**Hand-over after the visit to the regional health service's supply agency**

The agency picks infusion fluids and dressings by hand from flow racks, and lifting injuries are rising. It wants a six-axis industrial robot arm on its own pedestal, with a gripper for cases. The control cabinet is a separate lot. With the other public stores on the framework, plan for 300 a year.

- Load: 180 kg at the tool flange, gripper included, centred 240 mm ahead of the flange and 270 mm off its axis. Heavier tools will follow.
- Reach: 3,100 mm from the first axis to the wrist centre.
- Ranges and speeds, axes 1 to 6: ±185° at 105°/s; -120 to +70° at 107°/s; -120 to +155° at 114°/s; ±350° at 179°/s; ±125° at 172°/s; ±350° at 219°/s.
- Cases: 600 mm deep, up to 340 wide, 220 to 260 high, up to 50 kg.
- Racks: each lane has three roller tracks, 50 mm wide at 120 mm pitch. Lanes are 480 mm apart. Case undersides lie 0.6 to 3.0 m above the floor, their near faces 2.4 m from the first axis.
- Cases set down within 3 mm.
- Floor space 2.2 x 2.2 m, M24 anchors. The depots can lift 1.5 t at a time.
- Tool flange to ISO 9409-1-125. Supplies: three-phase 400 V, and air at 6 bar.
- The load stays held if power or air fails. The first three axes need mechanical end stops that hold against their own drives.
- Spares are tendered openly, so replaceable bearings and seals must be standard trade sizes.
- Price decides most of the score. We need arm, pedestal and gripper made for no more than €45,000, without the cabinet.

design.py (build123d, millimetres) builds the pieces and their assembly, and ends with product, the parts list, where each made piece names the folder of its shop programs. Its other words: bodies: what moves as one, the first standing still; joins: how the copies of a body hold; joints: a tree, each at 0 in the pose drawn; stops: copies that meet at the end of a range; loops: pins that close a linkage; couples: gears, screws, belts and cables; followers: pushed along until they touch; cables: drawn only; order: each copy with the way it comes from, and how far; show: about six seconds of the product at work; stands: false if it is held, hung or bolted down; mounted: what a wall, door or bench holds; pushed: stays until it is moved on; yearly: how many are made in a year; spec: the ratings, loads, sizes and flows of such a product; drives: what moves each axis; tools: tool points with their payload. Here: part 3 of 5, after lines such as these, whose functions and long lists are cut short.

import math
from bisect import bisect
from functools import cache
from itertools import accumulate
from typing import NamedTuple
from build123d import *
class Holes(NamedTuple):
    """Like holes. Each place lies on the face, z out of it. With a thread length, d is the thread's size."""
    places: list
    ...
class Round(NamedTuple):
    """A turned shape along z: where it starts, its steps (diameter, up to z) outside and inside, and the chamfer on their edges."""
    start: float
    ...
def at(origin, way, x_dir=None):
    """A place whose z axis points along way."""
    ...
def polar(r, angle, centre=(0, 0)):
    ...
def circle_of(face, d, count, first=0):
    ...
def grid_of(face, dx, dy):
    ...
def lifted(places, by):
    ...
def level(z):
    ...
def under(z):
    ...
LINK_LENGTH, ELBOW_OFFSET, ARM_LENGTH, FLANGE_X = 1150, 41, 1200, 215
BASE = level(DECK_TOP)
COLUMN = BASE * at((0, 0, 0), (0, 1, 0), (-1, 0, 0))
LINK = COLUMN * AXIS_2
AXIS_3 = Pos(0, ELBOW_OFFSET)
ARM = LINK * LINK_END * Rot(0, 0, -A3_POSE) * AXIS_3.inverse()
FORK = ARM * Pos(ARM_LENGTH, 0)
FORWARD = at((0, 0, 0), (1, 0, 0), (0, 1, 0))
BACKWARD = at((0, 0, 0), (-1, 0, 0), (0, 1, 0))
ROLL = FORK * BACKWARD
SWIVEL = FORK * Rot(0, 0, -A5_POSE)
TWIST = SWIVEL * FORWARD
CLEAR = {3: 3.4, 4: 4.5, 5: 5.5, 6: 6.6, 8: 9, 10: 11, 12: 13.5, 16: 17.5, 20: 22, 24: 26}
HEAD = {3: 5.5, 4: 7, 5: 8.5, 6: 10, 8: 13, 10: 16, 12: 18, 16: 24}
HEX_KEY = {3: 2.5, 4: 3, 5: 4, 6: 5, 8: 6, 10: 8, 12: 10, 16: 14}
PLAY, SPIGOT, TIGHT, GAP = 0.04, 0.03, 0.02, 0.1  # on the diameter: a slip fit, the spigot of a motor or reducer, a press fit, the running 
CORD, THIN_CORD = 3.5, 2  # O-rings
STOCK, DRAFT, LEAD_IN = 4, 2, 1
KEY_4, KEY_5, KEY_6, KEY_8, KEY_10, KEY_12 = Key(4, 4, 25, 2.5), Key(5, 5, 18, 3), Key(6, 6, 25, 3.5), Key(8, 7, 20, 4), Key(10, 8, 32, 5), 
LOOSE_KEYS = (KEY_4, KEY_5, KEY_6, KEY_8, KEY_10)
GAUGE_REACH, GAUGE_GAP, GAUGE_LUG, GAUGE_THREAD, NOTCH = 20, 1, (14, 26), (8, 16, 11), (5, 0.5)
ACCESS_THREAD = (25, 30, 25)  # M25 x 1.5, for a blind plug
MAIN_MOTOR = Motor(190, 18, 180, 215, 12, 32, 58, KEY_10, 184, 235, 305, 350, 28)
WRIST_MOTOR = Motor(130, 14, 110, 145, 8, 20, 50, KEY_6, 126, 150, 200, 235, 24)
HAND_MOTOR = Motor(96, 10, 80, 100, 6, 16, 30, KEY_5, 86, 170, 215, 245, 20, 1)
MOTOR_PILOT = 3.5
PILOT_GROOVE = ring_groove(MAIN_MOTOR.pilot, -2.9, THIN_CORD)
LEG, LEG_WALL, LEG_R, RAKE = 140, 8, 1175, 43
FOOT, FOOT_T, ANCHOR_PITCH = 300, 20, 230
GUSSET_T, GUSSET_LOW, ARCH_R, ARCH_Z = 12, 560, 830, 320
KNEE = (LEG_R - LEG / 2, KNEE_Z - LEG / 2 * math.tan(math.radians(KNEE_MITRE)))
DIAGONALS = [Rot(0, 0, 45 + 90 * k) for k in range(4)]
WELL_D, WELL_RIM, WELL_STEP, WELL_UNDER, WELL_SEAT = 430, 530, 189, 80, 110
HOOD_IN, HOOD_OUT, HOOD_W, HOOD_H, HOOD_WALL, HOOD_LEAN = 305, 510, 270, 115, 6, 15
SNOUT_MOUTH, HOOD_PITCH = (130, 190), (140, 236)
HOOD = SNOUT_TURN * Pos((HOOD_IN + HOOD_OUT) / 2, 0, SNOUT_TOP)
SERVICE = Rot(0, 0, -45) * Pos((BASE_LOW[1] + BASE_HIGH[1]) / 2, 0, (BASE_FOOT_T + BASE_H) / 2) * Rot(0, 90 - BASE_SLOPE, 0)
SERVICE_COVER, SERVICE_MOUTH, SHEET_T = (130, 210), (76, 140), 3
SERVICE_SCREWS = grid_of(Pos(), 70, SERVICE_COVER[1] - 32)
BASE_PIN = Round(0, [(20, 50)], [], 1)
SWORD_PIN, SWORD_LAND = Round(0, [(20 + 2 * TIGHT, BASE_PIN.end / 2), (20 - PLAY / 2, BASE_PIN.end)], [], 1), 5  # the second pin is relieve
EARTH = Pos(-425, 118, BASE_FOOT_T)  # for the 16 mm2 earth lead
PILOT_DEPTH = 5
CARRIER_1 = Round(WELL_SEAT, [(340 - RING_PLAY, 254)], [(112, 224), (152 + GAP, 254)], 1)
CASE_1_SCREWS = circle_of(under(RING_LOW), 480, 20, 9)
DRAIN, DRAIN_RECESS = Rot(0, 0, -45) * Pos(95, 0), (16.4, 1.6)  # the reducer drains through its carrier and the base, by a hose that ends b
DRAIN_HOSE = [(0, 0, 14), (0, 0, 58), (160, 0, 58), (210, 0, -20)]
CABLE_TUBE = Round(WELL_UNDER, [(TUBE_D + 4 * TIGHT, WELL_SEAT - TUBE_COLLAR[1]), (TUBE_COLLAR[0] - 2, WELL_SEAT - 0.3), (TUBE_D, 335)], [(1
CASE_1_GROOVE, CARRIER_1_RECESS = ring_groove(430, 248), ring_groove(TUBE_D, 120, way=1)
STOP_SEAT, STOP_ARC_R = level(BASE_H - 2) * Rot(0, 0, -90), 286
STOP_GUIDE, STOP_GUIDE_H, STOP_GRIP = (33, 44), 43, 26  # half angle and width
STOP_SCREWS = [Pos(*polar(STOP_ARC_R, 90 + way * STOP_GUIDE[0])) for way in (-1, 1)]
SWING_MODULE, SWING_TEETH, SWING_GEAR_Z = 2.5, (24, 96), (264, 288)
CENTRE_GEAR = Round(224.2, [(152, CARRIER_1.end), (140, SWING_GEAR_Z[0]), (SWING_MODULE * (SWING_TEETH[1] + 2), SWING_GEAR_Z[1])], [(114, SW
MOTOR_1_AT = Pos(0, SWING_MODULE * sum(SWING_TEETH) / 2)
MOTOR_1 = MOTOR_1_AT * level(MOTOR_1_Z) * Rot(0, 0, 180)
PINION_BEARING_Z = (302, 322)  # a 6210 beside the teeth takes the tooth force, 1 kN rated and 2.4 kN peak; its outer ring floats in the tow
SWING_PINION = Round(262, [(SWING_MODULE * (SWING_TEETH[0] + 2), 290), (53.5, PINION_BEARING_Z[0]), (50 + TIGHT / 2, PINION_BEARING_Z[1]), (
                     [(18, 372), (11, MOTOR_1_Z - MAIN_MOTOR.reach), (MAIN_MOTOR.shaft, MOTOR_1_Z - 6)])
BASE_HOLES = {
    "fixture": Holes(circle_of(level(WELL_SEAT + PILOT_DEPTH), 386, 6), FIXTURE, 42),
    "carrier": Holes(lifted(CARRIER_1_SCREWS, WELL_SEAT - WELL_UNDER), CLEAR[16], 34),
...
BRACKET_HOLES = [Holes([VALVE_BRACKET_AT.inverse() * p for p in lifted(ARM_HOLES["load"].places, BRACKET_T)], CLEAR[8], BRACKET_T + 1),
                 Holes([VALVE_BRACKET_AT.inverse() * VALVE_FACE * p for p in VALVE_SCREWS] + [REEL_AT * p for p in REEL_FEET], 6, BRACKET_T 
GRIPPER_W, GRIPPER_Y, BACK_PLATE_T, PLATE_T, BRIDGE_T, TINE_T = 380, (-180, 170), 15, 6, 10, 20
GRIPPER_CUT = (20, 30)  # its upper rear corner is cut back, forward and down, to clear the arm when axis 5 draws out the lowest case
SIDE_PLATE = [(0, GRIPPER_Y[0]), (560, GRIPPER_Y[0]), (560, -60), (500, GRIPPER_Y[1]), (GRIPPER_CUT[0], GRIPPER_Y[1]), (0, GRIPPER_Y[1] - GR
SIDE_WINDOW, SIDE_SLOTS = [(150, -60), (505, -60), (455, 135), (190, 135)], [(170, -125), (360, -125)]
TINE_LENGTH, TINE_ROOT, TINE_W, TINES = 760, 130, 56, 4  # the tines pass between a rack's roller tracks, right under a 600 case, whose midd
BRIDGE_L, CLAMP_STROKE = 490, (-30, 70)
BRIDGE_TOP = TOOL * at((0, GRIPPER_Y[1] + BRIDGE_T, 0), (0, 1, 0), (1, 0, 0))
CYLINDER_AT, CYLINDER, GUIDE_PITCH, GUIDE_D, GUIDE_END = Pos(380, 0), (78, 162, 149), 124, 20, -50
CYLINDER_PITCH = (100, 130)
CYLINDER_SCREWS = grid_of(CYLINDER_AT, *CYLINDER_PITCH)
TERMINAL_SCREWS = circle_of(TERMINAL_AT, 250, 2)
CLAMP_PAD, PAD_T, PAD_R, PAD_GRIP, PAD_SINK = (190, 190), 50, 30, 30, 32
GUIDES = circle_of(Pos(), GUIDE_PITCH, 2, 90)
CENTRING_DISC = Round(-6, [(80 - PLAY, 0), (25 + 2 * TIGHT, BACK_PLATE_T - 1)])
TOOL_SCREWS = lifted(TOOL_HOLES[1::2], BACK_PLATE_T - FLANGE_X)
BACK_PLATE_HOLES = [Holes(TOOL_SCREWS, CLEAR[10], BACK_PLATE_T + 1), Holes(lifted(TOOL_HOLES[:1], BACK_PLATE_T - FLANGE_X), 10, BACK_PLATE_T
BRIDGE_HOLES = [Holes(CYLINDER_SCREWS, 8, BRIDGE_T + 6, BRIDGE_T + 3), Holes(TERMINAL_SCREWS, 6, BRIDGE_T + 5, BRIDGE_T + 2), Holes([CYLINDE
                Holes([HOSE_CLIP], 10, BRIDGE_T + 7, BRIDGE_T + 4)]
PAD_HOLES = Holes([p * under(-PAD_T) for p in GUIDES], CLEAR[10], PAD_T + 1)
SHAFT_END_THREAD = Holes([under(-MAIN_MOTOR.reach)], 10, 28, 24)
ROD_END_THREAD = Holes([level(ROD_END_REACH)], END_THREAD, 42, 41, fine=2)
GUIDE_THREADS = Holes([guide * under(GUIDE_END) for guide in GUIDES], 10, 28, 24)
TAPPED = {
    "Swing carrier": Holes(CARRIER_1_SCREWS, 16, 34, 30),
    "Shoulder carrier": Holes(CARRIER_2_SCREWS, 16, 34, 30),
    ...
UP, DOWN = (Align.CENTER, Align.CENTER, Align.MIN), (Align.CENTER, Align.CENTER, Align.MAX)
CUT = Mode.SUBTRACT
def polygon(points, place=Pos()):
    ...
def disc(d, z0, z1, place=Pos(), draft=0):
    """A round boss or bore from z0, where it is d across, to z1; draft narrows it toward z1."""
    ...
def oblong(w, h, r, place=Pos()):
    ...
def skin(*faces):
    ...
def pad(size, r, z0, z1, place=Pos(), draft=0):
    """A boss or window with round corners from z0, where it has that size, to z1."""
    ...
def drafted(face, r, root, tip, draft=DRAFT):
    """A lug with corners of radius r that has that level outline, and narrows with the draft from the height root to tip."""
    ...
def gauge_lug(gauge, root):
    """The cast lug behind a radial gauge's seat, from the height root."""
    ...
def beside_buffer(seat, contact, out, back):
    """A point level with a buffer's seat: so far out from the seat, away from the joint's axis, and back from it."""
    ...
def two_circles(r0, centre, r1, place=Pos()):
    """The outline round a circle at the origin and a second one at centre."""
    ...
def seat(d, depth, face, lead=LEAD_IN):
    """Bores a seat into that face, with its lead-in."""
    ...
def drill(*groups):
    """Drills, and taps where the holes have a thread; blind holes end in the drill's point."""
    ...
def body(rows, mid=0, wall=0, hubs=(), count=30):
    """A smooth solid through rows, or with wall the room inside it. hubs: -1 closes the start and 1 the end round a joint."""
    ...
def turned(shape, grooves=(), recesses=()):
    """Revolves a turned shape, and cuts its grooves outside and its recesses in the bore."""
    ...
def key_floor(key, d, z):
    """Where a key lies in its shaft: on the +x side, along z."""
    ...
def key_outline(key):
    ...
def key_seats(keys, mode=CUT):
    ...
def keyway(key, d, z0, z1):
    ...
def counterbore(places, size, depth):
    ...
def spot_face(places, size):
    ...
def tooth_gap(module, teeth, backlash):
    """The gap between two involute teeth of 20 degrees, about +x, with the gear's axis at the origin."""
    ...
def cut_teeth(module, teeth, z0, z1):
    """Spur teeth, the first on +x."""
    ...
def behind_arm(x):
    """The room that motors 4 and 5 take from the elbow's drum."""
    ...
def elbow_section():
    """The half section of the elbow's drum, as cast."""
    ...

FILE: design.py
@cache
def arm_skin():
    with BuildPart() as arm:
        add(body(ARM_ROWS))
        add(disc(ARM_D, ARM_FRONT - COLLAR, ARM_FRONT + STOCK, FORWARD))
        add(pad(BACK_PAD, BACK_PAD_R, ARM_BACK - STOCK, ARM_BACK + BACK_WALL, FORWARD))
        revolve(elbow_section(), Axis(AXIS_3.position, (0, 0, 1)))
        corners = [beside_buffer(place, contact, way * out * HORN_W / 2, 0) for place, contact, way in zip(BUFFERS_3, CONTACTS_3, (1, -1)) for out in (1, -1)]
        outer, inner = ((AXIS_3 * Pos(*polar(r, LOOP_ANGLE), STOP_3_Z)).position for r in HORN_KNEE)
        add(drafted(polygon([*corners[:2], inner, *corners[2:], outer]), 4, 0, HORN_TOP, HORN_DRAFT))
        add(pad(LOAD_PAD, LOAD_PAD_R, STOCK, -44, LOAD_PAD_AT, -LOAD_PAD_FLARE))
        add(disc(BOSS_D, 0, -28, ARM_GLAND, -15))
        add(disc(CLIP_BOSS_D - 12, STOCK, -STOCK, ARM_CLIP, -DRAFT))
        add(behind_arm(ARM_BACK - STOCK), mode=CUT)
    return arm.part


@cache
def arm_room():
    """The hollow from the motors to the wrist, with its four mouths."""
    with BuildPart() as room:
        add(body(ARM_ROWS, wall=ARM_WALL))
        with Locations(FORWARD * level(ARM_BACK + BACK_WALL)):
            Box(500, 500, ARM_FRONT - COLLAR - ARM_BACK - BACK_WALL + 8, align=UP, mode=Mode.INTERSECT)
        add(disc(MOTOR_FACE_D - 20, MOTOR_3_Z + 30, 0, AXIS_3, -22))
        add(disc(SEAT_3_D - 29, 0, ELBOW_WALL[0], AXIS_3))
        add(pad(BACK_RELIEF, ARM_WALL, ARM_BACK + BACK_FLOOR, ARM_BACK + BACK_WALL + 1, FORWARD))
        add(disc(SEAT_3_D - 4, ELBOW_WALL[0], SEAT_3, AXIS_3), mode=CUT)
        add(disc(MOTOR_FACE_D, MOTOR_3_Z, MOTOR_3_Z + 30, AXIS_3), mode=CUT)
        add(disc(MOTOR_FACE_D - 2 * ARM_WALL, MOTOR_3_Z + 31, MOTOR_3_Z + MOTOR_3_FLANGE, AXIS_3, DRAFT))
        add([disc(MOTOR_3_BOSS[0], 0, -MOTOR_3_BOSS[1], place) for place in ARM_HOLES["motor 3"].places], mode=CUT)
        add(pad(LOAD_PAD, LOAD_PAD_R, -26, 0, LOAD_PAD_AT), mode=CUT)
        add(arm_mouths())
    return room.part


def arm_mouths():
    return [disc(ARM_BORE - 2 * STOCK, ARM_FRONT - COLLAR, ARM_FRONT + 80, FORWARD),
            *[disc(BACK_PASSAGE, -BACK_WALL - 10, 60, face) for face in WRIST_MOTORS],
            disc(MAIN_MOTOR.pilot - 2 * STOCK, -40, 50, AXIS_3 * MOTOR_3, DRAFT)]


def elbow_well():
    return disc(CASE_3.outer[0][0] + SPIGOT - 2 * STOCK, SEAT_3 + STOCK, ELBOW_WALL[1], AXIS_3, DRAFT)


def make_arm():
    with BuildPart() as arm:
        add(arm_skin())
        add(arm_room(), mode=CUT)
        add(elbow_well(), mode=CUT)
        add([behind_arm(ARM_BACK), disc(ARM_D + 6, 0, STOCK + 1, ARM_FACE)], mode=CUT)
        seat(ARM_BORE, COLLAR + 4, ARM_FACE)
        for face in WRIST_MOTORS:
            seat(WRIST_MOTOR.pilot, PILOT_DEPTH, face)
        add(disc(SEAT_3_D + 6, SEAT_3, SEAT_3 + STOCK + 1, AXIS_3), mode=CUT)
        seat(CASE_3.outer[0][0] + SPIGOT, SEAT_3 - CASE_3.start + 1, AXIS_3 * level(SEAT_3))
        seat(SEAL_3[1], SEAL_3[2], AXIS_3 * level(ELBOW_WALL[1]))
        add(disc(SEAL_3[0] + 8, ELBOW_WALL[0] - 1, ELBOW_WALL[1], AXIS_3), mode=CUT)
        add(disc(MOTOR_FACE_D + 6, 0, STOCK + 1, AXIS_3 * MOTOR_3), mode=CUT)
        seat(MAIN_MOTOR.pilot, MOTOR_3_FLANGE + 1, AXIS_3 * MOTOR_3)
        add(disc(CLIP_BOSS_D, 0, STOCK + 1, ARM_CLIP), mode=CUT)
        add(pad((LOAD_PAD[0] + 4, LOAD_PAD[1] + 4), 12, 0, STOCK + 1, LOAD_PAD_AT), mode=CUT)
        drill(*ARM_HOLES.values())
    return arm.part


# ================================================================ shafts and gears
def plain(shape, keys=(), holes=()):
    with BuildPart() as piece:
        turned(shape)
        key_seats(keys)
        drill(*holes)
    return piece.part


def keyed_hub(shape, key, holes=()):
    with BuildPart() as hub:
        turned(shape)
        keyway(key, shape.inner[0][0], shape.start, shape.inner[0][1])
        drill(*holes)
    return hub.part


def spur_wheel(shape, key, teeth):
    with BuildPart() as wheel:
        add(keyed_hub(shape, key))
        cut_teeth(SPUR_MODULE, SPUR_TEETH[1], *teeth)
    return wheel.part


def pinion_shaft(shape):
    with BuildPart() as pinion:
        turned(shape)
        key_seats(PINION_KEYS)
        cut_teeth(SPUR_MODULE, SPUR_TEETH[0], shape.start, shape.outer[0][1])
    return pinion.part


def make_swing_pinion():
    with BuildPart() as pinion:
        turned(SWING_PINION)
        keyway(KEY_10, MAIN_MOTOR.shaft, SWING_PINION.inner[1][1] + 6, SWING_PINION.end)
        cut_teeth(SWING_MODULE, SWING_TEETH[0], SWING_PINION.start, SWING_PINION.outer[0][1])
    return pinion.part


def make_cable_tube():
    return plain(CABLE_TUBE)


def make_elbow_sleeve():
    return keyed_hub(ELBOW_SLEEVE, KEY_10, [ELBOW_GRUB])


def make_elbow_shaft():
    return plain(ELBOW_SHAFT, ELBOW_KEYS, [ELBOW_THREAD])


def make_connecting_shaft():
    return plain(LONG_SHAFT)


def make_front_stub():
    return plain(FRONT_STUB, FRONT_STUB_KEYS)


def make_rear_stub():
    return plain(REAR_STUB, REAR_STUB_KEYS)


def make_roll_pinion():
    return pinion_shaft(PINION_4)


def make_bend_pinion():
    return pinion_shaft(PINION_5)


def make_roll_wheel():
    return spur_wheel(WHEEL_4, KEY_12, TEETH_4)


def make_bend_wheel():
    return spur_wheel(WHEEL_5, KEY_6, TEETH_5)


def make_hollow_shaft():
    return plain(SHAFT_5, SHAFT_5_KEYS)


def make_inner_shaft():
    return plain(SHAFT_6, SHAFT_6_KEYS)


def make_bend_cross_shaft():
    return plain(CROSS_5, CROSS_5_KEYS, [PULLEY_THREAD])


def make_twist_cross_shaft():
    return plain(CROSS_6, CROSS_6_KEYS, [PULLEY_THREAD])


def make_bearing_spacer():
    return plain(SPACER)


def make_flange_shaft():
    return plain(FLANGE_SHAFT, FLANGE_SHAFT_KEYS)


# ================================================================ wrist
def make_wrist_housing():
    _, outside, width, _ = BEARING[6004]
    with BuildPart() as housing:
        turned(HOUSING)
        for place in PINION_AT:
            add(disc(PINION_ROOM, HOUSING.start, PINION_WALL, place), mode=CUT)
            add(disc(PINION_PASSAGE, PINION_WALL, HOUSING_BACK, place), mode=CUT)
            add(disc(outside + 4, HOUSING_BACK, HOUSING.end, place), mode=CUT)
            seat(BEARING_SEAT[6204], BEARING[6204][2], place * under(PINION_WALL), 0.5)
            seat(BEARING_SEAT[6004], width, place * level(HOUSING_BACK), 0.5)
            seat(PINION_SEAL[1], HOUSING_BACK - width - SEALS_4_Z, place * level(HOUSING_BACK - width), 0.5)
        drill(*HOUSING_HOLES.values())
    return housing.part


def cheek_outline(less, z, cheek=Pos()):
    return two_circles(CHEEK_R[0] - less, (CROSS.position.X, 0), CHEEK_R[1] - less, cheek * level(z))


@cache
def fork_casting():
    stock = WRIST_STOCK
    with BuildPart() as side:
        loft([cheek_outline(-1, CHEEK_IN), cheek_outline(0, CHEEK_OUT + stock)], ruled=True)
        fillet(side.edges().group_by(Axis.Z)[0], 9)
    with BuildPart() as fork:
        with Locations(*CHEEKS):
            add(side.part)
        add(disc(BRIDGE_D, -CHEEK_SEAT, CHEEK_SEAT, CROSS))
        with BuildSketch():
            Polygon((-NECK_BACK - stock, 0), (-NECK_TIP[1], 0), (-NECK_TIP[1], NECK_TIP[0]), (-NECK_FLAT, NECK_D / 2), (-NECK_BACK - stock, NECK_D / 2), align=None)
        revolve(axis=Axis.X)
        for cheek in CHEEKS:
            add(skin(cheek_outline(CHEEK_RIM + 0.5, CHEEK_SEAT + stock, cheek), cheek_outline(CHEEK_RIM - 0.5, CHEEK_OUT + stock, cheek)), mode=CUT)
        add([disc(22, 0, -16, port) for port in OIL_5])
        extrude(two_circles(10, (-16, 0), 14, GAUGE_4), -GAUGE_LUG[0], Plane(GAUGE_4).z_dir)
        add(gauge_lug(GAUGE_5, -CHEEK_SEAT))
        add(disc(BEVEL_ROOM, FORK_SEAT_DEPTH - CHEEK_SEAT - 2, CHEEK_SEAT - FORK_SEAT_DEPTH + 2, CROSS), mode=CUT)
        add(disc(BEVEL_ROOM - 2, -CROSS.position.X, NECK_BACK + stock, BACKWARD), mode=CUT)
        add([disc(d - 2 * stock, 50, CHEEK_OUT, place) for place, d, _ in FORK_SEATS], mode=CUT)
    return fork.part


def make_fork():
    with BuildPart() as fork:
        add(fork_casting())
        Box(600, 600, 2 * CHEEK_OUT, mode=Mode.INTERSECT)
        add(disc(NECK_D + 6, NECK_BACK, NECK_BACK + 5, BACKWARD), mode=CUT)
        seat(CARRIER_4.outer[0][0] + SPIGOT, WRIST_PILOT, BACKWARD * level(NECK_BACK))
        for place, d, face in FORK_SEATS:
            add(disc(face, CHEEK_SEAT, CHEEK_OUT, place), mode=CUT)
            seat(d, FORK_SEAT_DEPTH, place * level(CHEEK_SEAT))
        add([disc(TENSIONER_SEAT, TENSIONER.start, CHEEK_OUT, cheek * TENSIONER_AT) for cheek in CHEEKS], mode=CUT)
        drill(*FORK_HOLES.values())
    return fork.part


def belt_cover_dome():
    with BuildPart() as cover:
        loft([cheek_outline(0, -WRIST_STOCK), cheek_outline(0.5, COVER_RIM)], ruled=True)
        loft([cheek_outline(CHEEK_RIM + 1, COVER_RIM), cheek_outline(CHEEK_RIM + COVER_LEAN, COVER_H)], ruled=True)
        fillet(cover.edges().group_by(Axis.Z)[-1], 12)
    return cover.part


def belt_cover_room():
    with BuildPart() as room:
        loft([cheek_outline(CHEEK_RIM + 3, -WRIST_STOCK), cheek_outline(CHEEK_RIM + COVER_LEAN + 4, COVER_H - COVER_WALL)], ruled=True)
        fillet(room.edges().group_by(Axis.Z)[-1], 7)
    return room.part


def make_belt_cover():
    with BuildPart() as cover:
        add(belt_cover_dome())
        add(belt_cover_room(), mode=CUT)
        split(bisect_by=Plane.XY)
        spot_face(COVER_HOLES.places, 5)
        drill(COVER_HOLES)
    return cover.part


def make_cartridge():
    with BuildPart() as cartridge:
        turned(CARTRIDGE)
        drill(CARTRIDGE_HOLES)
    return cartridge.part


@cache
def swivel_skin():
    with BuildPart() as swivel:
        with BuildSketch() as half:
            Polygon((SWIVEL_BARREL[0][1], 0), (SWIVEL_FRONT + WRIST_STOCK, 0), (SWIVEL_FRONT + WRIST_STOCK, SWIVEL_BARREL[-1][0]), *[(x, r) for r, x in SWIVEL_BARREL[::-1]], align=None)
            fillet(half.vertices().filter_by_position(Axis.X, SWIVEL_BARREL[1][1], SWIVEL_BARREL[2][1]), 20)
        revolve(axis=Axis.X)
        add([disc(SWIVEL_HUB, 0, z + math.copysign(WRIST_STOCK, z), draft=DRAFT) for z in SWIVEL_Z])
        add(pad(HOLDER_PAD, 4, WRIST_STOCK, -10, HOLDER_SEAT, -5))
    return swivel.part


def swivel_mouths():
    return [disc(CASE_6.outer[0][0] + PLAY - 2 * WRIST_STOCK, SWIVEL_BARREL[2][1], SWIVEL_FRONT + 50, FORWARD),
            disc(BEARING[6010][1] - 2 * WRIST_STOCK, 2 - CARTRIDGE.start, SWIVEL_Z[0] - 30, draft=DRAFT)]


@cache
def swivel_room():
    with BuildPart() as room:
        add(disc(SWIVEL_ROOM, SWIVEL_Z[0], 25))
        add(disc(BEARING[6204][1] - 2 * WRIST_STOCK - 3, 0, SWIVEL_FRONT, FORWARD))
        add(disc(56, 70, SWIVEL_BARREL[2][1], FORWARD, -33))
        add(swivel_mouths())
    return room.part


def make_swivel_housing():
    with BuildPart() as swivel:
        add(swivel_skin())
        add(swivel_room(), mode=CUT)
        with Locations((SWIVEL_FRONT, 0)):
            Box(20, 300, 300, align=(Align.MIN, Align.CENTER, Align.CENTER), mode=CUT)
        for face, d, depth in SWIVEL_SEATS:
            add(disc(SWIVEL_HUB, 0, WRIST_STOCK + 1, face), mode=CUT)
            seat(d, depth, face)
        seat(BEARING_SEAT[6204], 70 - FLANGE_BEARING_Z, FORWARD * level(70))
        add(disc(*CIRCLIP_GROOVE, FORWARD), mode=CUT)
        add(disc(MITRE_PASSAGE, 12, FLANGE_BEARING_Z, FORWARD), mode=CUT)
        add(pad(HOLDER_LAND, 5, 0, WRIST_STOCK + 1, HOLDER_SEAT), mode=CUT)
        drill(*SWIVEL_HOLES.values())
    return swivel.part


def holder_outline():
    return oblong(*HOLDER, 5, Pos(HOLDER_NOSE - HOLDER[0] / 2, 0))


def make_gauge_holder():
    with BuildPart() as holder:
        extrude(holder_outline(), -HOLDER_T)
        drill(*HOLDER_HOLES)
    return holder.part


def make_tool_flange():
    with BuildPart() as flange:
        turned(FLANGE)
        drill(*FLANGE_HOLES.values(), FLANGE_NOTCH)
        counterbore(lifted(CARRIER_6_SCREWS, FLANGE_GRIP), 10, FLANGE_X - CARRIER_6.end)
    return flange.part

# ================================================================ counterbalance
def make_balancer_pin():
    with BuildPart() as pin:
        turned(BALANCER_PIN)
        drill(PIN_THREAD)
    return pin.part


def make_pin_cap():
    return plain(PIN_CAP)


def make_barrel():
    with BuildPart() as barrel:
        turned(BARREL, BARREL_GROOVES)
    return barrel.part


def make_barrel_cap():
    with BuildPart() as cap:
        turned(BARREL_CAP, CAP_GROOVES, CAP_RECESSES)
        drill(*CAP_HOLES)
    return cap.part


def make_piston_rod():
    with BuildPart() as rod:
        turned(ROD, ROD_GROOVES)
        add([pad(ROD_FLAT, 1, 0, STOCK, flat) for flat in ROD_FLATS], mode=CUT)
    return rod.part


def make_piston():
    with BuildPart() as piston:
        turned(PISTON, PISTON_GROOVES)
        drill(*PISTON_HOLES.values())
    return piston.part


def gland_head_casting():
    low = GLAND_HEAD.start - WRIST_STOCK
    with BuildPart() as head:
        add(disc(GLAND_HEAD.outer[0][0], GLAND_HEAD.end + WRIST_STOCK, low, draft=-DRAFT))
        for port in ACCUMULATORS:
            ear = (port.position.X, port.position.Y)
            loft([two_circles(EAR_R + more + 1, ear, EAR_R + more, level(z)) for z, more in ((low, 2), (EAR_TOP, 0))], ruled=True)
    return head.part


def make_gland_head():
    with BuildPart() as head:
        turned(GLAND_HEAD._replace(outer=[(4 * ACCUMULATOR_R, GLAND_HEAD.end)]), recesses=HEAD_RECESSES)
        add(gland_head_casting(), mode=Mode.INTERSECT)
        add([disc(PORT_FACE, 0, 2 * STOCK, port) for port in (*GALLERIES, FILLER)], mode=CUT)
        drill(*HEAD_HOLES.values())
    return head.part


# ================================================================ boxes and brackets
def hood_body(less, low):
    """The connector hood's leaning box, or the room inside it."""
    faces = []
    for z in (low, HOOD_H - less):
        back = -HOOD_L / 2 + 4 + less + z * math.tan(math.radians(DRAFT))
        front = HOOD_L / 2 - 4 - 1.7 * less - z * math.tan(math.radians(HOOD_LEAN))
        faces.append(oblong(front - back, HOOD_PITCH[1] - 16 - 2 * less - z / 10, 18 - less, Pos((front + back) / 2, 0, z)))
    with BuildPart() as box:
        loft(faces, ruled=True)
        fillet(box.edges().group_by(Axis.Z)[-1], 10 - less)
    return box.part


def hood_skin():
    with BuildPart() as hood:
        add(pad((HOOD_L, HOOD_W), 20, -WRIST_STOCK, HOOD_FLANGE, draft=DRAFT))
        add(hood_body(0, 0))
        fillet(hood.edges(Select.NEW), 2.5)
    return hood.part


def hood_room():
    with BuildPart() as room:
        add(hood_body(HOOD_WALL, -WRIST_STOCK))
        add(pad(SOCKET_MOUTH, 10, -20, 0, HOOD_FACE))
    return room.part


def make_connector_hood():
    with BuildPart() as hood:
        add(hood_skin())
        add(hood_room(), mode=CUT)
        split(bisect_by=Plane.XY)
        spot_face(HOOD_HOLES["foot"].places, 6)
        drill(*HOOD_HOLES.values())
    return hood.part


def flat_cover(size, screws, screw, cutouts=()):
    """A sheet with round corners, clearance holes for its screws, and other openings."""
    with BuildPart() as sheet:
        with BuildSketch():
            RectangleRounded(*size, 9)
            with Locations(*screws):
                Circle(CLEAR[screw] / 2, mode=CUT)
            for cutout in cutouts:
                add(cutout, mode=CUT)
        extrude(amount=SHEET_T)
    return sheet.part


def socket_plate_outline():
    with BuildSketch() as outline:
        RectangleRounded(*SOCKET_PLATE, 9)
        with Locations(MOTOR_SOCKET_AT):
            RectangleRounded(*MOTOR_SOCKET, 3, mode=CUT)
    return outline.sketch


def make_socket_plate():
    with BuildPart() as plate:
        extrude(socket_plate_outline(), SOCKET_PLATE_T)
        drill(*SOCKET_HOLES)
    return plate.part


def make_service_cover():
    return flat_cover(SERVICE_COVER, SERVICE_SCREWS, 8)


def make_box_lid():
    return flat_cover((BOX[0] - 2, BOX[1] - 2), LID_SCREWS, 4, [Face(Wire.make_circle(12.75, Plane(place))) for place in LID_GLANDS])


def box_skin():
    top = BOX_H + WRIST_STOCK
    with BuildPart() as box:
        add(pad((BOX[0] - 1, BOX[1]), 12, top, 0, draft=1.5))
        fillet(box.edges().group_by(Axis.Z)[0], 5)
        add(pad((BOX_EAR[0] + WRIST_STOCK, BOX_EAR[1]), 2, top, BOX_H - BOX_EAR[2], Pos((BOX[0] - BOX_EAR[0] + WRIST_STOCK) / 2, 0)))
    return box.part


def box_room():
    top = BOX_H + WRIST_STOCK
    with BuildPart() as room:
        add(pad((BOX[0] - 2 * BOX_WALL, BOX[1] - 2 * BOX_WALL), 6, top, BOX_WALL, draft=1.5))
        add([disc(11, top, 0, place, -1) for place in LID_SCREWS], mode=CUT)
        add(pad((24, 12), 4, 2, CLAMP_FOOT.position.Z + 12, Pos(CLAMP_FOOT.position.X, BOX[1] / 2 - 10), DRAFT), mode=CUT)
        add([disc(8, 2, -BOARD_Z, place, -DRAFT) for place in BOX_HOLES["board"].places], mode=CUT)
    return room.part


def make_converter_box():
    with BuildPart() as box:
        add(box_skin())
        add(box_room(), mode=CUT)
        split(bisect_by=Plane.XY.offset(BOX_H), keep=Keep.BOTTOM)
        split(bisect_by=Plane.YZ.offset(BOX[0] / 2), keep=Keep.BOTTOM)
        add([disc(10, 0, 3, place) for place in BOX_HOLES["board"].places], mode=CUT)
        drill(*BOX_HOLES.values())
    return box.part


def make_converter_board():
    with BuildPart() as board:
        with BuildSketch():
            Rectangle(*BOARD)
            with GridLocations(*BOARD_PITCH, 2, 2):
                Circle(1.6, mode=CUT)
        extrude(amount=BOARD_T)
    return board.part


def make_valve_bracket():
    length, reach, drop = VALVE_BRACKET
    with BuildPart() as bracket:
        with BuildSketch(Plane.YZ) as side:
            Polygon((BRACKET_NECK, 0), (reach - BRACKET_T, 0), (reach - BRACKET_T, -drop), (reach, -drop), (reach, BRACKET_T), (BRACKET_NECK, BRACKET_T), align=None)
            fillet(side.vertices().sort_by_distance((reach - BRACKET_T, 0, 0))[0], BRACKET_R)
            fillet(side.vertices().sort_by_distance((reach, BRACKET_T, 0))[0], BRACKET_R + BRACKET_T)
        extrude(amount=length / 2, both=True)
        add(pad(BRACKET_SHELF, 6, 0, BRACKET_T, BRACKET_SHELF_AT))
        drill(*BRACKET_HOLES)
    return bracket.part


# ================================================================ gripper
def back_plate_outline():
    return oblong(GRIPPER_Y[1] - GRIPPER_CUT[1] - GRIPPER_Y[0], GRIPPER_W, 2, Pos((sum(GRIPPER_Y) - GRIPPER_CUT[1]) / 2, 0))


def make_back_plate():
    with BuildPart() as plate:
        extrude(back_plate_outline(), BACK_PLATE_T)
        drill(*BACK_PLATE_HOLES)
    return plate.part


def make_side_plate():
    with BuildPart() as plate:
        with BuildSketch() as outline:
            Polygon(*SIDE_PLATE, align=None)
            Polygon(*SIDE_WINDOW, align=None, mode=CUT)
            fillet(outline.face().inner_wires()[0].vertices(), 25)
            with Locations(*SIDE_SLOTS):
                SlotOverall(130, 28, mode=CUT)
        extrude(amount=PLATE_T)
    return plate.part


def make_tine_plate():
    width = GRIPPER_W + 6 * PLATE_T
    gap = (width - TINES * TINE_W) / (TINES - 1)
    with BuildPart() as plate:
        with BuildSketch() as outline:
            Rectangle(TINE_LENGTH, width, align=(Align.MIN, Align.CENTER))
            with Locations((TINE_LENGTH, 0)), GridLocations(0, gap + TINE_W, 1, TINES - 1):
                Rectangle(2 * (TINE_LENGTH - TINE_ROOT), gap, mode=CUT)
            fillet(outline.vertices(), 10)
        extrude(amount=TINE_T)
    return plate.part


def bridge_outline():
    return oblong(BRIDGE_L - GRIPPER_CUT[0], GRIPPER_W + 6 * PLATE_T, 10, Pos((BRIDGE_L + GRIPPER_CUT[0]) / 2, 0))


def make_bridge():
    with BuildPart() as bridge:
        extrude(bridge_outline(), -BRIDGE_T)
        drill(*BRIDGE_HOLES)
    return bridge.part


def make_clamp_pad():
    with BuildPart() as block:
        add(pad(CLAMP_PAD, PAD_R, 0, -PAD_T))
        drill(PAD_HOLES)
        add([disc(PAD_SINK, 0, PAD_GRIP - PAD_T, place) for place in PAD_HOLES.places], mode=CUT)
    return block.part


def make_centring_disc():
    return plain(CENTRING_DISC)


# ================================================================ bought units, to their outside sizes
def plug_face(motor, which):
    """The mouth of a motor's power plug (0) or resolver plug (1); z is the way its lead leaves."""
    return Pos(motor.across / 2 + motor.plug * 0.7, (0.5 - which) * motor.plug * 1.2, motor.brake + 14 + motor.plug_way * 50) * Rot(90 - 90 * motor.plug_way, 0, 0)


def motor_shell(motor, z0, z1):
    with BuildPart() as shell:
        with BuildSketch(Plane.XY.offset(z0)) as outline:
            RegularPolygon(motor.across / 2, 8, major_radius=False, rotation=22.5)
            fillet(outline.vertices(), motor.across / 8)
        extrude(amount=z1 - z0)
        chamfer(shell.edges().group_by(Axis.Z)[-1], 1.5)
    return shell.part


def make_stator(motor):
    with BuildPart() as stator:
        turned(Round(-MOTOR_PILOT, [(motor.pilot - SPIGOT, 0)], [], 0), [PILOT_GROOVE] if motor is MAIN_MOTOR else [])
        add(pad((motor.square,) * 2, motor.square / 10, 0, motor.plate))
        add(motor_shell(motor, motor.plate, motor.stator))
        add(disc(motor.shaft + 3 + GAP, -MOTOR_PILOT, motor.stator), mode=CUT)
        add(disc(motor.across / 2 + 2, 2 * motor.plate - 0.2, motor.stator - motor.plate + 0.2), mode=CUT)
        drill(Holes(circle_of(level(motor.plate), motor.circle, 4, 45), CLEAR[motor.screw], motor.plate))
    return stator.part


def make_rotor(motor):
    journal = motor.shaft + 3
    with BuildPart() as rotor:
        turned(Round(-motor.reach, [(motor.shaft, -MOTOR_PILOT), (journal, 2 * motor.plate), (motor.across / 2, motor.stator - motor.plate), (journal, motor.stator + 12),
                                    (motor.across * 0.6, motor.stator + 20), (journal, motor.brake + 4), (journal + 10, motor.cap - 10)]))
        key_seats([(motor.key, motor.shaft, -motor.reach / 2 - 2)], Mode.ADD)
        if motor is MAIN_MOTOR:
            drill(SHAFT_END_THREAD)
    return rotor.part


def make_brake(motor):
    with BuildPart() as brake:
        add(motor_shell(motor, motor.stator, motor.brake))
        add(disc(motor.shaft + 5, motor.stator, motor.brake), mode=CUT)
        add(disc(motor.across * 0.6 + 4, motor.stator + 11.7, motor.stator + 20.3), mode=CUT)
    return brake.part


def make_resolver(motor):
    with BuildPart() as cap:
        add(motor_shell(motor, motor.brake, motor.cap))
        add(disc(motor.across * 0.55, motor.cap, motor.cap + 4, draft=20))
        with Locations(*circle_of(level(motor.cap), motor.across * 0.8, 4, 45)):
            add(cap_screw(4, 4))
        add(disc(motor.shaft + 14, motor.brake, motor.cap - 6), mode=CUT)
        for which in (0, 1):
            mouth = plug_face(motor, which)
            add(disc(motor.plug, 0, -62, mouth))
            add(disc(motor.plug * 0.7, 0, motor.plug, at((mouth.position.X, mouth.position.Y, motor.brake + 14), (-1, 0, 0))))
    return cap.part


def reducer_part(shape, holes=(), sunk=None, grooves=(), recesses=()):
    """A reducer's case or carrier; sunk: the places and size of screws whose heads lie in it."""
    with BuildPart() as part:
        turned(shape, grooves, recesses)
        drill(*holes)
        if sunk:
            counterbore(*sunk, 20)
    return part.part


def make_swing_carrier():
    port = DRAIN * under(WELL_SEAT)
    with BuildPart() as carrier:
        add(reducer_part(CARRIER_1, [TAPPED["Swing carrier"], Holes([port], 8, CARRIER_1.end - WELL_SEAT)], recesses=[CARRIER_1_RECESS]))
        add(disc(DRAIN_RECESS[0], 0, -DRAIN_RECESS[1], port), mode=CUT)
    return carrier.part


def reducer_input(shape, keys, holes=()):
    with BuildPart() as shaft:
        turned(shape)
        key_seats(keys, Mode.ADD)
        drill(*holes)
    return shaft.part


def make_centre_gear():
    with BuildPart() as gear:
        turned(CENTRE_GEAR)
        cut_teeth(SWING_MODULE, SWING_TEETH[1], *SWING_GEAR_Z)
    return gear.part


def make_mitre_gear(sizes, key):
    """The apex is the origin, and a gap lies on +x."""
    module, teeth, face, bore, hub, front, sunk, back = sizes
    cone = module * teeth / math.sqrt(2)
    small = 1 - face / cone
    heel = lambda height, k=1: (k * (cone + height) / math.sqrt(2), k * (cone - height) / math.sqrt(2))
    gap = tooth_gap(module, teeth * math.sqrt(2), 2 * BACKLASH).moved(at((0, 0, cone * math.sqrt(2)), (1, 0, 1), (1, 0, -1)))
    cutter = skin(*[gap.transform_geometry(Matrix([[k, 0, 0, 0], [0, k, 0, 0], [0, 0, k, 0]])) for k in (1.03, small - 0.03)])
    with BuildPart() as gear:
        with BuildSketch(Plane.XZ):
            Polygon((bore / 2, front), (heel(-1.6 * module, small)[0], front), heel(module, small), heel(module), heel(-2 * module), (hub / 2, heel(-2 * module)[1]), (hub / 2, back), (bore / 2, back), align=None)
        revolve(axis=Axis.Z)
        with PolarLocations(0, teeth):
            add(cutter, mode=CUT)
        if sunk > front:
            add(disc(bore + 4, front, sunk), mode=CUT)
        keyway(key, bore, 0, back)
    return gear.part


def belt_grooves(d, teeth, z0, z1):
    with Locations(level(z0)), PolarLocations(d / 2 - 0.6, teeth):
        add(disc(3.1, 0, z1 - z0), mode=CUT)


def make_pulley():
    with BuildPart() as pulley:
        turned(Round(0, [(29, 2), (PULLEY_D + 6, 3.5), (PULLEY_D, PULLEY_W - 1.5), (PULLEY_D + 6, PULLEY_W)], [(PULLEY_BORE, PULLEY_W)], 0.3))
        belt_grooves(PULLEY_D, PULLEY_TEETH, 3.5, PULLEY_W - 1.5)
        keyway(KEY_6, PULLEY_BORE, 0, PULLEY_W)
    return pulley.part


def make_tensioner_roller():
    with BuildPart() as roller:
        turned(ROLLER)
        belt_grooves(ROLLER_D, ROLLER_TEETH, ROLLER.start, ROLLER.end)
    return roller.part


def belt_outline(out):
    """The loop round both pulleys and the idler, that far out from the belt's inner face."""
    wheels = [(Vector(), PULLEY_D / 2 + out), (TENSIONER_AT.position, ROLLER_D / 2 + out), (CROSS.position, PULLEY_D / 2 + out)]
    spans = []
    for (a, ra), (b, rb) in zip(wheels, wheels[1:] + wheels[:1]):
        angle = math.degrees(math.atan2((b - a).Y, (b - a).X) - math.acos((ra - rb) / (b - a).length))
        spans.append((a + polar(ra, angle), b + polar(rb, angle)))
    with BuildSketch() as loop:
        with BuildLine():
            for (start, end), (following, _) in zip(spans, spans[1:] + spans[:1]):
                Line(start, end)
                TangentArc(end, following, tangent=end - start)
        make_face()
    return loop.sketch


def make_belt():
    with BuildPart() as belt:  # drawn without its teeth
        extrude(belt_outline(BELT_T), BELT_W, (0, 0, 1))
        extrude(belt_outline(0), BELT_W, (0, 0, 1), mode=CUT)
    return belt.part


def make_tensioner_hub():
    with BuildPart() as hub:
        add(hex_fitting(TENSIONER, 22, TENSIONER.outer[1][1], TENSIONER.end))
        drill(Holes([Pos(TENSIONER_THROW, 0, TENSIONER.end)], CLEAR[8], TENSIONER.end - TENSIONER.start))
    return hub.part


def make_circlip():
    with BuildPart() as clip:  # drawn without its eyes
        add(ring(40.7, CIRCLIP_GROOVE[0], 1.75))
        Box(30, 12, 4, align=(Align.MIN, Align.CENTER, Align.CENTER), mode=CUT)
    return clip.part


def make_universal_joint():
    d, centre = JOINT.outer[0][0], level(JOINT.end / 2)
    with BuildPart() as joint:  # two yokes and their cross, drawn straight and as one
        turned(JOINT)
        with Locations(centre):
            Box(d, d, JOINT_SLOT + 8, mode=CUT)
        for yoke in (centre, centre * Rot(180, 0, 90)):
            ears = pad((18, JOINT_SLOT + 12), 8, -d, d, yoke * level(-8) * FORWARD) & disc(d - 1, 0, JOINT.end)
            add(ears - disc(2 * d, -JOINT_SLOT / 2, JOINT_SLOT / 2, yoke * FORWARD))
            add(disc(10, -d / 2 + 2, d / 2 - 2, yoke * FORWARD))
        with Locations(centre):
            Box(16, 16, 16)
        for z in (0, JOINT.end - JOINT_BORE):
            keyway(KEY_6, JOINT.inner[0][0], z, z + JOINT_BORE)
        drill(JOINT_GRUB)
    return joint.part


def make_sword_pin():
    r = BASE_PIN.outer[0][0] / 2
    with BuildPart() as pin:
        turned(SWORD_PIN)
        with BuildSketch(Plane.XY.offset(SWORD_PIN.outer[0][1] + 1)):
            Circle(r + 1)
            Polygon((0.8 * r, 0), (SWORD_LAND / 2, r), (0, r + 0.5), (-SWORD_LAND / 2, r), (-0.8 * r, 0), (-SWORD_LAND / 2, -r), (0, -r - 0.5), (SWORD_LAND / 2, -r), align=None, mode=CUT)
        extrude(amount=SWORD_PIN.end, mode=CUT)
    return pin.part


def make_drain_hose():
    with BuildPart() as hose:
        with BuildLine() as line:
            FilletPolyline(*DRAIN_HOSE, radius=40)
        with BuildSketch(Plane.XY.offset(DRAIN_HOSE[0][2])):
            Circle(6.5)
            Circle(3.5, mode=CUT)
        sweep(path=line.wire())
        add(hex_fitting(Round(-8, [(10, 0), (15, DRAIN_HOSE[0][2])], [(7, DRAIN_HOSE[0][2])]), 17, 0, 7))
        with Locations(at(line.wire() @ 1, line.wire() % 1)):
            add(hex_fitting(Round(0, [(15, 22)]), 17, 10, 20))
    return hose.part


def make_hose_reel():
    low, top = REEL_Z
    with BuildPart() as reel:
        add(disc(REEL_D, low, top))
        fillet(reel.edges().group_by(Axis.Z)[-1], 8)
        add(disc(44, top, top + 18))
        add(disc(HOSE_D + 12, 0, -REEL_D / 2, REEL_MOUTH))
        add(disc(HOSE_D + 1, 0, -30, REEL_MOUTH), mode=CUT)
        for foot in REEL_FEET:
            extrude(two_circles(9, tuple(foot.position * -0.15)[:2], 11, foot), REEL_FOOT_H, (0, 0, 1))
        drill(Holes(lifted(REEL_FEET, REEL_FOOT_H), CLEAR[6], REEL_FOOT_H))
    return reel.part


def make_coupling():
    with BuildPart() as coupling:
        add(keyed_hub(COUPLING_6, KEY_4, [COUPLING_GRUB]))
        keyway(HAND_MOTOR.key, HAND_MOTOR.shaft, SHAFT_6.end, COUPLING_6.end)
    return coupling.part


def ring(bore, outside, width):
    return plain(Round(0, [(outside, width)], [(bore, width)], 0.3))


def u_cup(bore, outside, width):
    """A lip seal, open toward -z."""
    inner, outer = bore / 2, outside / 2
    section = [(inner, width), (inner, width / 2), (inner - LIP, 1.5), (inner - LIP, 0), (inner + 1.2, 0), ((inner + outer) / 2, width / 2),
               (outer - 1.2, 0), (outer + LIP, 0), (outer + LIP, 1.5), (outer, width / 2), (outer, width)]
    with BuildPart() as seal:
        revolve(polygon([(r, 0, z) for r, z in section]), Axis.Z)
    return seal.part


def bearing_ring(bore, outside, width, race, mode):
    with BuildPart() as part:
        add(ring(bore, outside, width))
        with Locations(level(width / 2)):
            Torus(race / 2, 0.5 + GAP / 2 * (mode is CUT), mode=mode)
    return part.part


def inner_ring(number):
    bore, _, width, race = BEARING[number]
    return bearing_ring(bore, race, width, race, Mode.ADD)


def outer_ring(number):
    _, outside, width, race = BEARING[number]
    return bearing_ring(race + GAP, outside, width, race, CUT)


def make_key(key):
    with BuildPart() as piece:
        extrude(key_outline(key), key.h)
    return piece.part


def o_ring(bore, cord=CORD):
    with BuildPart() as seal:
        Torus((bore + cord) / 2, cord / 2)
    return seal.part


@cache
def cap_screw(size, length):
    with BuildPart() as screw:
        turned(Round(-length, [(size, 0), (HEAD[size], size)], [], size / 20))
        with BuildSketch(Plane.XY.offset(size)):
            RegularPolygon(HEX_KEY[size] / 2, 6, major_radius=False)
        extrude(amount=-0.55 * size, mode=CUT)
    return screw.part


def make_set_screw():
    with BuildPart() as screw:
        turned(Round(-8, [(8, 0)]))
        with BuildSketch():
            RegularPolygon(2, 6, major_radius=False)
        extrude(amount=-3, mode=CUT)
    return screw.part


def make_blind_plug():
    with BuildPart() as plug:
        turned(Round(-9, [(ACCESS_THREAD[0], 0), (30, 3.5)]))
        with BuildSketch(Plane.XY.offset(3.5)):
            RegularPolygon(4, 6, major_radius=False)
        extrude(amount=-6, mode=CUT)
    return plug.part


def hex_fitting(shape, across, z0, z1):
    """A screwed-in part whose face bears on z = 0, with a hexagon from z0 to z1."""
    with BuildPart() as fitting:
        turned(shape)
        with BuildSketch(Plane.XY.offset(z0)):
            RegularPolygon(across / 2, 6, major_radius=False)
            if shape.inner:
                Circle(shape.inner[0][0] / 2, mode=CUT)
        extrude(amount=z1 - z0)
    return fitting.part


def make_accumulator():
    with BuildPart() as vessel:
        add(disc(ACCUMULATOR_D, 16, ACCUMULATOR_L))
        fillet(vessel.edges().filter_by(GeomType.CIRCLE), 30)
        add(hex_fitting(Round(-16, [(20, 0), (24, ACCUMULATOR_L + 16)], [(8, 40), (0, ACCUMULATOR_L + 16)]), 32, 0, 14))
    return vessel.part


def make_rod_end():
    with BuildPart() as eye:
        Cylinder(45, BALL_W - 4, rotation=(0, 90, 0))
        add(disc(46, 38, ROD_END_REACH))
        Sphere((BALL_D + GAP) / 2, rotation=(0, 90, 0), mode=CUT)
        drill(ROD_END_THREAD)
    return eye.part


def make_rod_end_ball():
    with BuildPart() as ball:
        Sphere(BALL_D / 2, rotation=(0, 90, 0))
        Box(BALL_W, 2 * BALL_D, 2 * BALL_D, mode=Mode.INTERSECT)
        Cylinder(20, BALL_W, rotation=(0, 90, 0), mode=CUT)
    return ball.part


def conduit_line():
    with BuildLine() as line:
        FilletPolyline(*CONDUIT, radius=CONDUIT_R)
    return line.wire()


def make_conduit():
    line = conduit_line()
    with BuildPart() as conduit:  # drawn without its corrugations
        with BuildSketch(Plane(line @ 0, z_dir=line % 0)):
            Circle(CONDUIT_D / 2)
            Circle(CONDUIT_BORE / 2, mode=CUT)
        sweep(path=line)
        with Locations(*[at(line @ t, line % t) for t in WEAR_RINGS]):
            add(ring(CONDUIT_D - 4, CONDUIT_D + 14, 16))
    return conduit.part


def make_conduit_clamp():
    foot = BOX_AT * CLAMP_FOOT
    height = CONDUIT[1][1] + foot.position.X - foot.position.Y
    band = at((0, 0, height), (1, 0, 1))
    with BuildPart() as clamp:
        add(hex_fitting(Round(-13, [(10, 0), (16, height)]), 19, 0, 8))
        add(disc(CONDUIT_D + 16, -46, -16, band))
        add(disc(CONDUIT_D, -100, 100, band), mode=CUT)
    return clamp.part


def make_harness_clip(stud, band, d=HARNESS_D):
    """A clip on a stand-off; band is the middle of its eye, with z along the harness and x toward the stand-off's top."""
    with BuildPart() as clip:
        add(hex_fitting(Round(-1.2 * stud, [(stud, (band * Pos(CLIP_REACH, 0)).position.Z)]), 1.5 * stud, 0, 10))
        extrude(two_circles(d / 2 + 8, (CLIP_REACH, 0), stud / 2 + 3, band), 12, both=True)
        add(disc(d, -13, 13, band), mode=CUT)
    return clip.part


def flanged_box(size, flange, screws, screw):
    """A bought box on a foot plate of that size."""
    with BuildPart() as box:
        add(pad(size[:2], 8, 0, size[2]))
        chamfer(box.edges().group_by(Axis.Z)[-1], 3)
        add(pad(flange[:2], 5, 0, flange[2]))
        drill(Holes(lifted(screws, flange[2]), CLEAR[screw], flange[2]))
    return box.part


def valve_unit(size, flange, screws, valves):
    with BuildPart() as unit:
        add(flanged_box((*size[:2], size[2] - 25), flange, screws, 6))
        with Locations(level(size[2] - 25)), GridLocations((size[0] - 20) / valves, 0, valves, 1):
            Box((size[0] - 20) / valves - 6, size[1] - 24, 25, align=UP)
    return unit.part


def make_motor_socket():
    with BuildPart() as socket:
        add(flanged_box((MOTOR_SOCKET[0] + 12, SOCKET_FLANGE[1] - 1, 29), SOCKET_FLANGE, grid_of(Pos(), *SOCKET_PITCH), 4))
        add(pad((MOTOR_SOCKET[0] - 2, MOTOR_SOCKET[1] - 2), 3, 0, -16))
    return socket.part


def make_clamp_cylinder():
    with BuildPart() as cylinder:
        add(flanged_box(CYLINDER, (CYLINDER_PITCH[0] + 20, CYLINDER[1] + 2, 10), grid_of(Pos(), *CYLINDER_PITCH), 8))
        add([disc(GUIDE_D + GAP, 0, CYLINDER[2] - 8, guide) for guide in GUIDES], mode=CUT)
        add(pad((40 + GAP, 150 + GAP), 19, 10, CYLINDER[2] - 8), mode=CUT)
    return cylinder.part


def make_clamp_rods():
    with BuildPart() as rods:
        add(pad((40, 150), 19, 10 + CLAMP_STROKE[1], CYLINDER[2] - 8 + CLAMP_STROKE[0]))
        add([disc(GUIDE_D, GUIDE_END, 12 + CLAMP_STROKE[1], guide) for guide in GUIDES])
        drill(GUIDE_THREADS)
    return rods.part


# ================================================================ where each copy stands
ELBOW = ARM * AXIS_3
MAIN_MOTORS = [BASE * MOTOR_1, LINK * MOTOR_2, ELBOW * MOTOR_3]
REAR_MOTORS = [ARM * face for face in WRIST_MOTORS]
SWING_DRIVE = BASE * MOTOR_1_AT * Rot(0, 0, 180 / SWING_TEETH[0])
PINIONS = [ROLL * place for place in PINION_AT]
JOINTS = [frame * level(z) for frame in PINIONS for z in JOINTS_Z]
CROSSES = [FORK * place for place in CROSS_SHAFTS]
PULLEYS = lifted([*CROSSES, FORK], PULLEY_Z)
COVERS = [FORK * cheek * level(CHEEK_OUT) for cheek in CHEEKS]
PLATE = BASE * HOOD * HOOD_FACE * level(SOCKET_PLATE_T)
TENSIONERS = [FORK * cheek * TENSIONER_AT for cheek in CHEEKS]
CLIP_EYE = at((0, 0, 160), (1, 0, 0), (0, 0, -1))
REEL = ARM * VALVE_BRACKET_AT * REEL_AT
CONVERTER = COLUMN * BOX_AT
CLAMP = BRIDGE_TOP * CYLINDER_AT


def on(frame, places, by=0):
    return [frame * place for place in lifted(places, by)]


def motor_screws(motor, faces):
    return [p for face in faces for p in circle_of(face * level(motor.plate), motor.circle, 4, 45)]

# ISO 4762 screws of class 10.9, set with thread locker: size, length, places.
SCREWS = {
    "Ring screw": (16, 60, on(BASE, CASE_1_SCREWS, 30)),
    "Swing carrier screw": (16, 55, on(BASE, BASE_HOLES["carrier"].places)),
    "Pinion screw": (10, 60, [SWING_DRIVE * under(SWING_PINION.inner[0][1]), LINK * level(SUN_2.inner[1][1])]),
    "Elbow gear screw": (10, 40, [ELBOW * level(SUN_3.inner[1][1])]),
    "Main motor screw": (12, 35, motor_screws(MAIN_MOTOR, MAIN_MOTORS)),
    "Shoulder case screw": (12, 50, on(LINK, CASE_2_SCREWS, 30)),
    "Shoulder carrier screw": (16, 55, on(LINK, LINK_HOLES["carrier 2"].places)),
    "Elbow case screw": (12, 50, on(ELBOW, CASE_3_SCREWS, 25)),
    "Elbow carrier screw": (16, 55, on(LINK, LINK_HOLES["carrier 3"].places)),
    "Wrist motor screw": (8, 30, motor_screws(WRIST_MOTOR, REAR_MOTORS)),
    "Hand motor screw": (6, 20, motor_screws(HAND_MOTOR, [ROLL * MOTOR_6])),
    "Wrist screw": (10, 30, on(ARM, ARM_HOLES["wrist"].places, 12)),
    "Housing screw": (8, 110, on(ROLL, HOUSING_HOLES["case"].places)),
    "Fork screw": (12, 80, on(ROLL, CARRIER_4_SCREWS, 62)),
    "Cartridge screw": (6, 20, [FORK * place * p for place in CARTRIDGE_AT for p in CARTRIDGE_HOLES.places]),
    "Bend case screw": (8, 20, on(FORK, CASE_5_SCREWS, CHEEK_GRIP)),
    "Swivel screw": (10, 80, on(SWIVEL, CARRIER_5_SCREWS, 61.5)),
    "Pulley screw": (8, 16, lifted(PULLEYS, PULLEY_W + PULLEY_WASHER[2])),
    "Tensioner screw": (8, 60, [FORK * cheek * TENSIONER_SCREW * level(TENSIONER.end) for cheek in CHEEKS]),
    "Cover screw": (5, 16, [cover * p for cover in COVERS for p in COVER_HOLES.places]),
    "Twist case screw": (8, 20, on(TWIST, CASE_6_SCREWS, 7)),
    "Holder screw": (5, 16, on(SWIVEL * GAUGE_6, HOLDER_SCREWS)),
    "Flange screw": (10, 25, on(TWIST, CARRIER_6_SCREWS, FLANGE_GRIP)),
    "Pin screw": (12, 25, lifted(PINS_AT, ROD_END_Z + BALL_W / 2 + PIN_CAP.end)),
    "Earth screw": (8, 16, [BASE * EARTH, LINK * LINK_EARTH]),
    "Stop screw": (16, 50, on(BASE * STOP_SEAT, STOP_SCREWS, STOP_GRIP)),
    "Hood screw": (6, 20, on(BASE * HOOD, HOOD_HOLES["foot"].places)),
    "Plate screw": (5, 16, on(PLATE, SOCKET_SCREWS)),
    "Socket screw": (4, 8, on(PLATE, grid_of(MOTOR_SOCKET_AT, *SOCKET_PITCH), 4)),
    "Service screw": (8, 12, on(BASE * SERVICE, SERVICE_SCREWS, SHEET_T)),
    "Box screw": (6, 20, on(CONVERTER, BOX_HOLES["ears"].places)),
    "Board screw": (3, 8, on(CONVERTER, BOX_HOLES["board"].places, BOARD_T)),
    "Lid screw": (4, 12, on(CONVERTER, BOX_HOLES["lid"].places, SHEET_T)),
    "Bracket screw": (8, 20, on(ARM, ARM_HOLES["load"].places, BRACKET_T)),
    "Valve screw": (6, 12, on(ARM * VALVE_FACE, VALVE_SCREWS, 6)),
    "Reel screw": (6, 20, on(REEL, REEL_FEET, REEL_FOOT_H)),
    "Tool screw": (10, 30, on(TWIST, TOOL_SCREWS, FLANGE_X)),
    "Cylinder screw": (8, 20, on(BRIDGE_TOP, CYLINDER_SCREWS, 10)),
    "Terminal screw": (6, 16, on(BRIDGE_TOP, TERMINAL_SCREWS, 6)),
    "Pad screw": (10, 50, on(CLAMP, GUIDE_THREADS.places, PAD_GRIP + 2.5)),
}
# Parallel keys: the shaft that each lies in, and its place.
KEYED = {"Elbow shaft-1": (ELBOW_DRIVE, ELBOW_KEYS), "Roll pinion-1": (PINIONS[0], PINION_KEYS), "Bend pinion-1": (PINIONS[1], PINION_KEYS),
         **{f"{end} stub-{k + 1}": (frame, keys) for k, frame in enumerate(PINIONS) for end, keys in (("Front", FRONT_STUB_KEYS), ("Rear", REAR_STUB_KEYS))},
         "Hollow shaft-1": (ROLL, SHAFT_5_KEYS), "Inner shaft-1": (ROLL, SHAFT_6_KEYS),
         "Bend cross shaft-1": (CROSSES[0], CROSS_5_KEYS), "Twist cross shaft-1": (CROSSES[1], CROSS_6_KEYS), "Twist cross shaft-2": (CROSSES[2], CROSS_6_KEYS), "Flange shaft-1": (TWIST, FLANGE_SHAFT_KEYS)}
KEYS = {f"Key {size.w}": [(shaft, frame * key_floor(*key)) for shaft, (frame, keys) in KEYED.items() for key in keys if key[0] is size] for size in LOOSE_KEYS}
CROSS_SEATS = [(frame, shaft, f"Cartridge-{k + 1}") for k, (frame, shaft) in enumerate(zip(CROSSES, ("Bend cross shaft-1", "Twist cross shaft-1", "Twist cross shaft-2")))]
PINION_SEATS = [(frame, shaft, "Wrist housing-1") for frame, shaft in zip(PINIONS, ("Roll pinion-1", "Bend pinion-1"))]
# Ball bearings: place, the copy in the inner ring, the copy round the outer ring.
BEARINGS = {
    6004: [*[(frame * level(HOUSING_BACK - BEARING[6004][2]), *holders) for frame, *holders in PINION_SEATS], (ROLL * level(GEAR_WALL), "Hollow shaft-1", "Wrist housing-1"),
           *[(frame * level(CARTRIDGE.start), *holders) for frame, *holders in CROSS_SEATS]],
    6005: [(ROLL * level(CARRIER_4.start), "Hollow shaft-1", "Roll carrier-1")],
    6010: [(FORK * CHEEKS[1] * level(CARTRIDGE.start), "Cartridge-3", "Swivel housing-1")],
    6204: [(TWIST * level(FLANGE_BEARING_Z), "Flange shaft-1", "Swivel housing-1"), *[(frame * level(PINION_WALL), *holders) for frame, *holders in PINION_SEATS]],
    6210: [(SWING_DRIVE * level(PINION_BEARING_Z[0]), "Swing pinion-1", "Rotating column-1")],
    6304: [(frame * level(SPACER.end), *holders) for frame, *holders in CROSS_SEATS],
}


def middle(groove):
    return level((groove[1] + groove[2]) / 2)


PLACES = {
    "Foot plate": [d * Pos(KNEE[0], 0) for d in DIAGONALS],
    "Leg": [d * Pos(KNEE[0], 0, FOOT_T) for d in DIAGONALS],
    "Raker": [d * Pos(KNEE[0], 0, KNEE[1]) * Rot(0, RAKE - 90, 0) for d in DIAGONALS],
    "Gusset": [d * Rot(90, 0, 0) * level(-GUSSET_T / 2) for d in DIAGONALS],
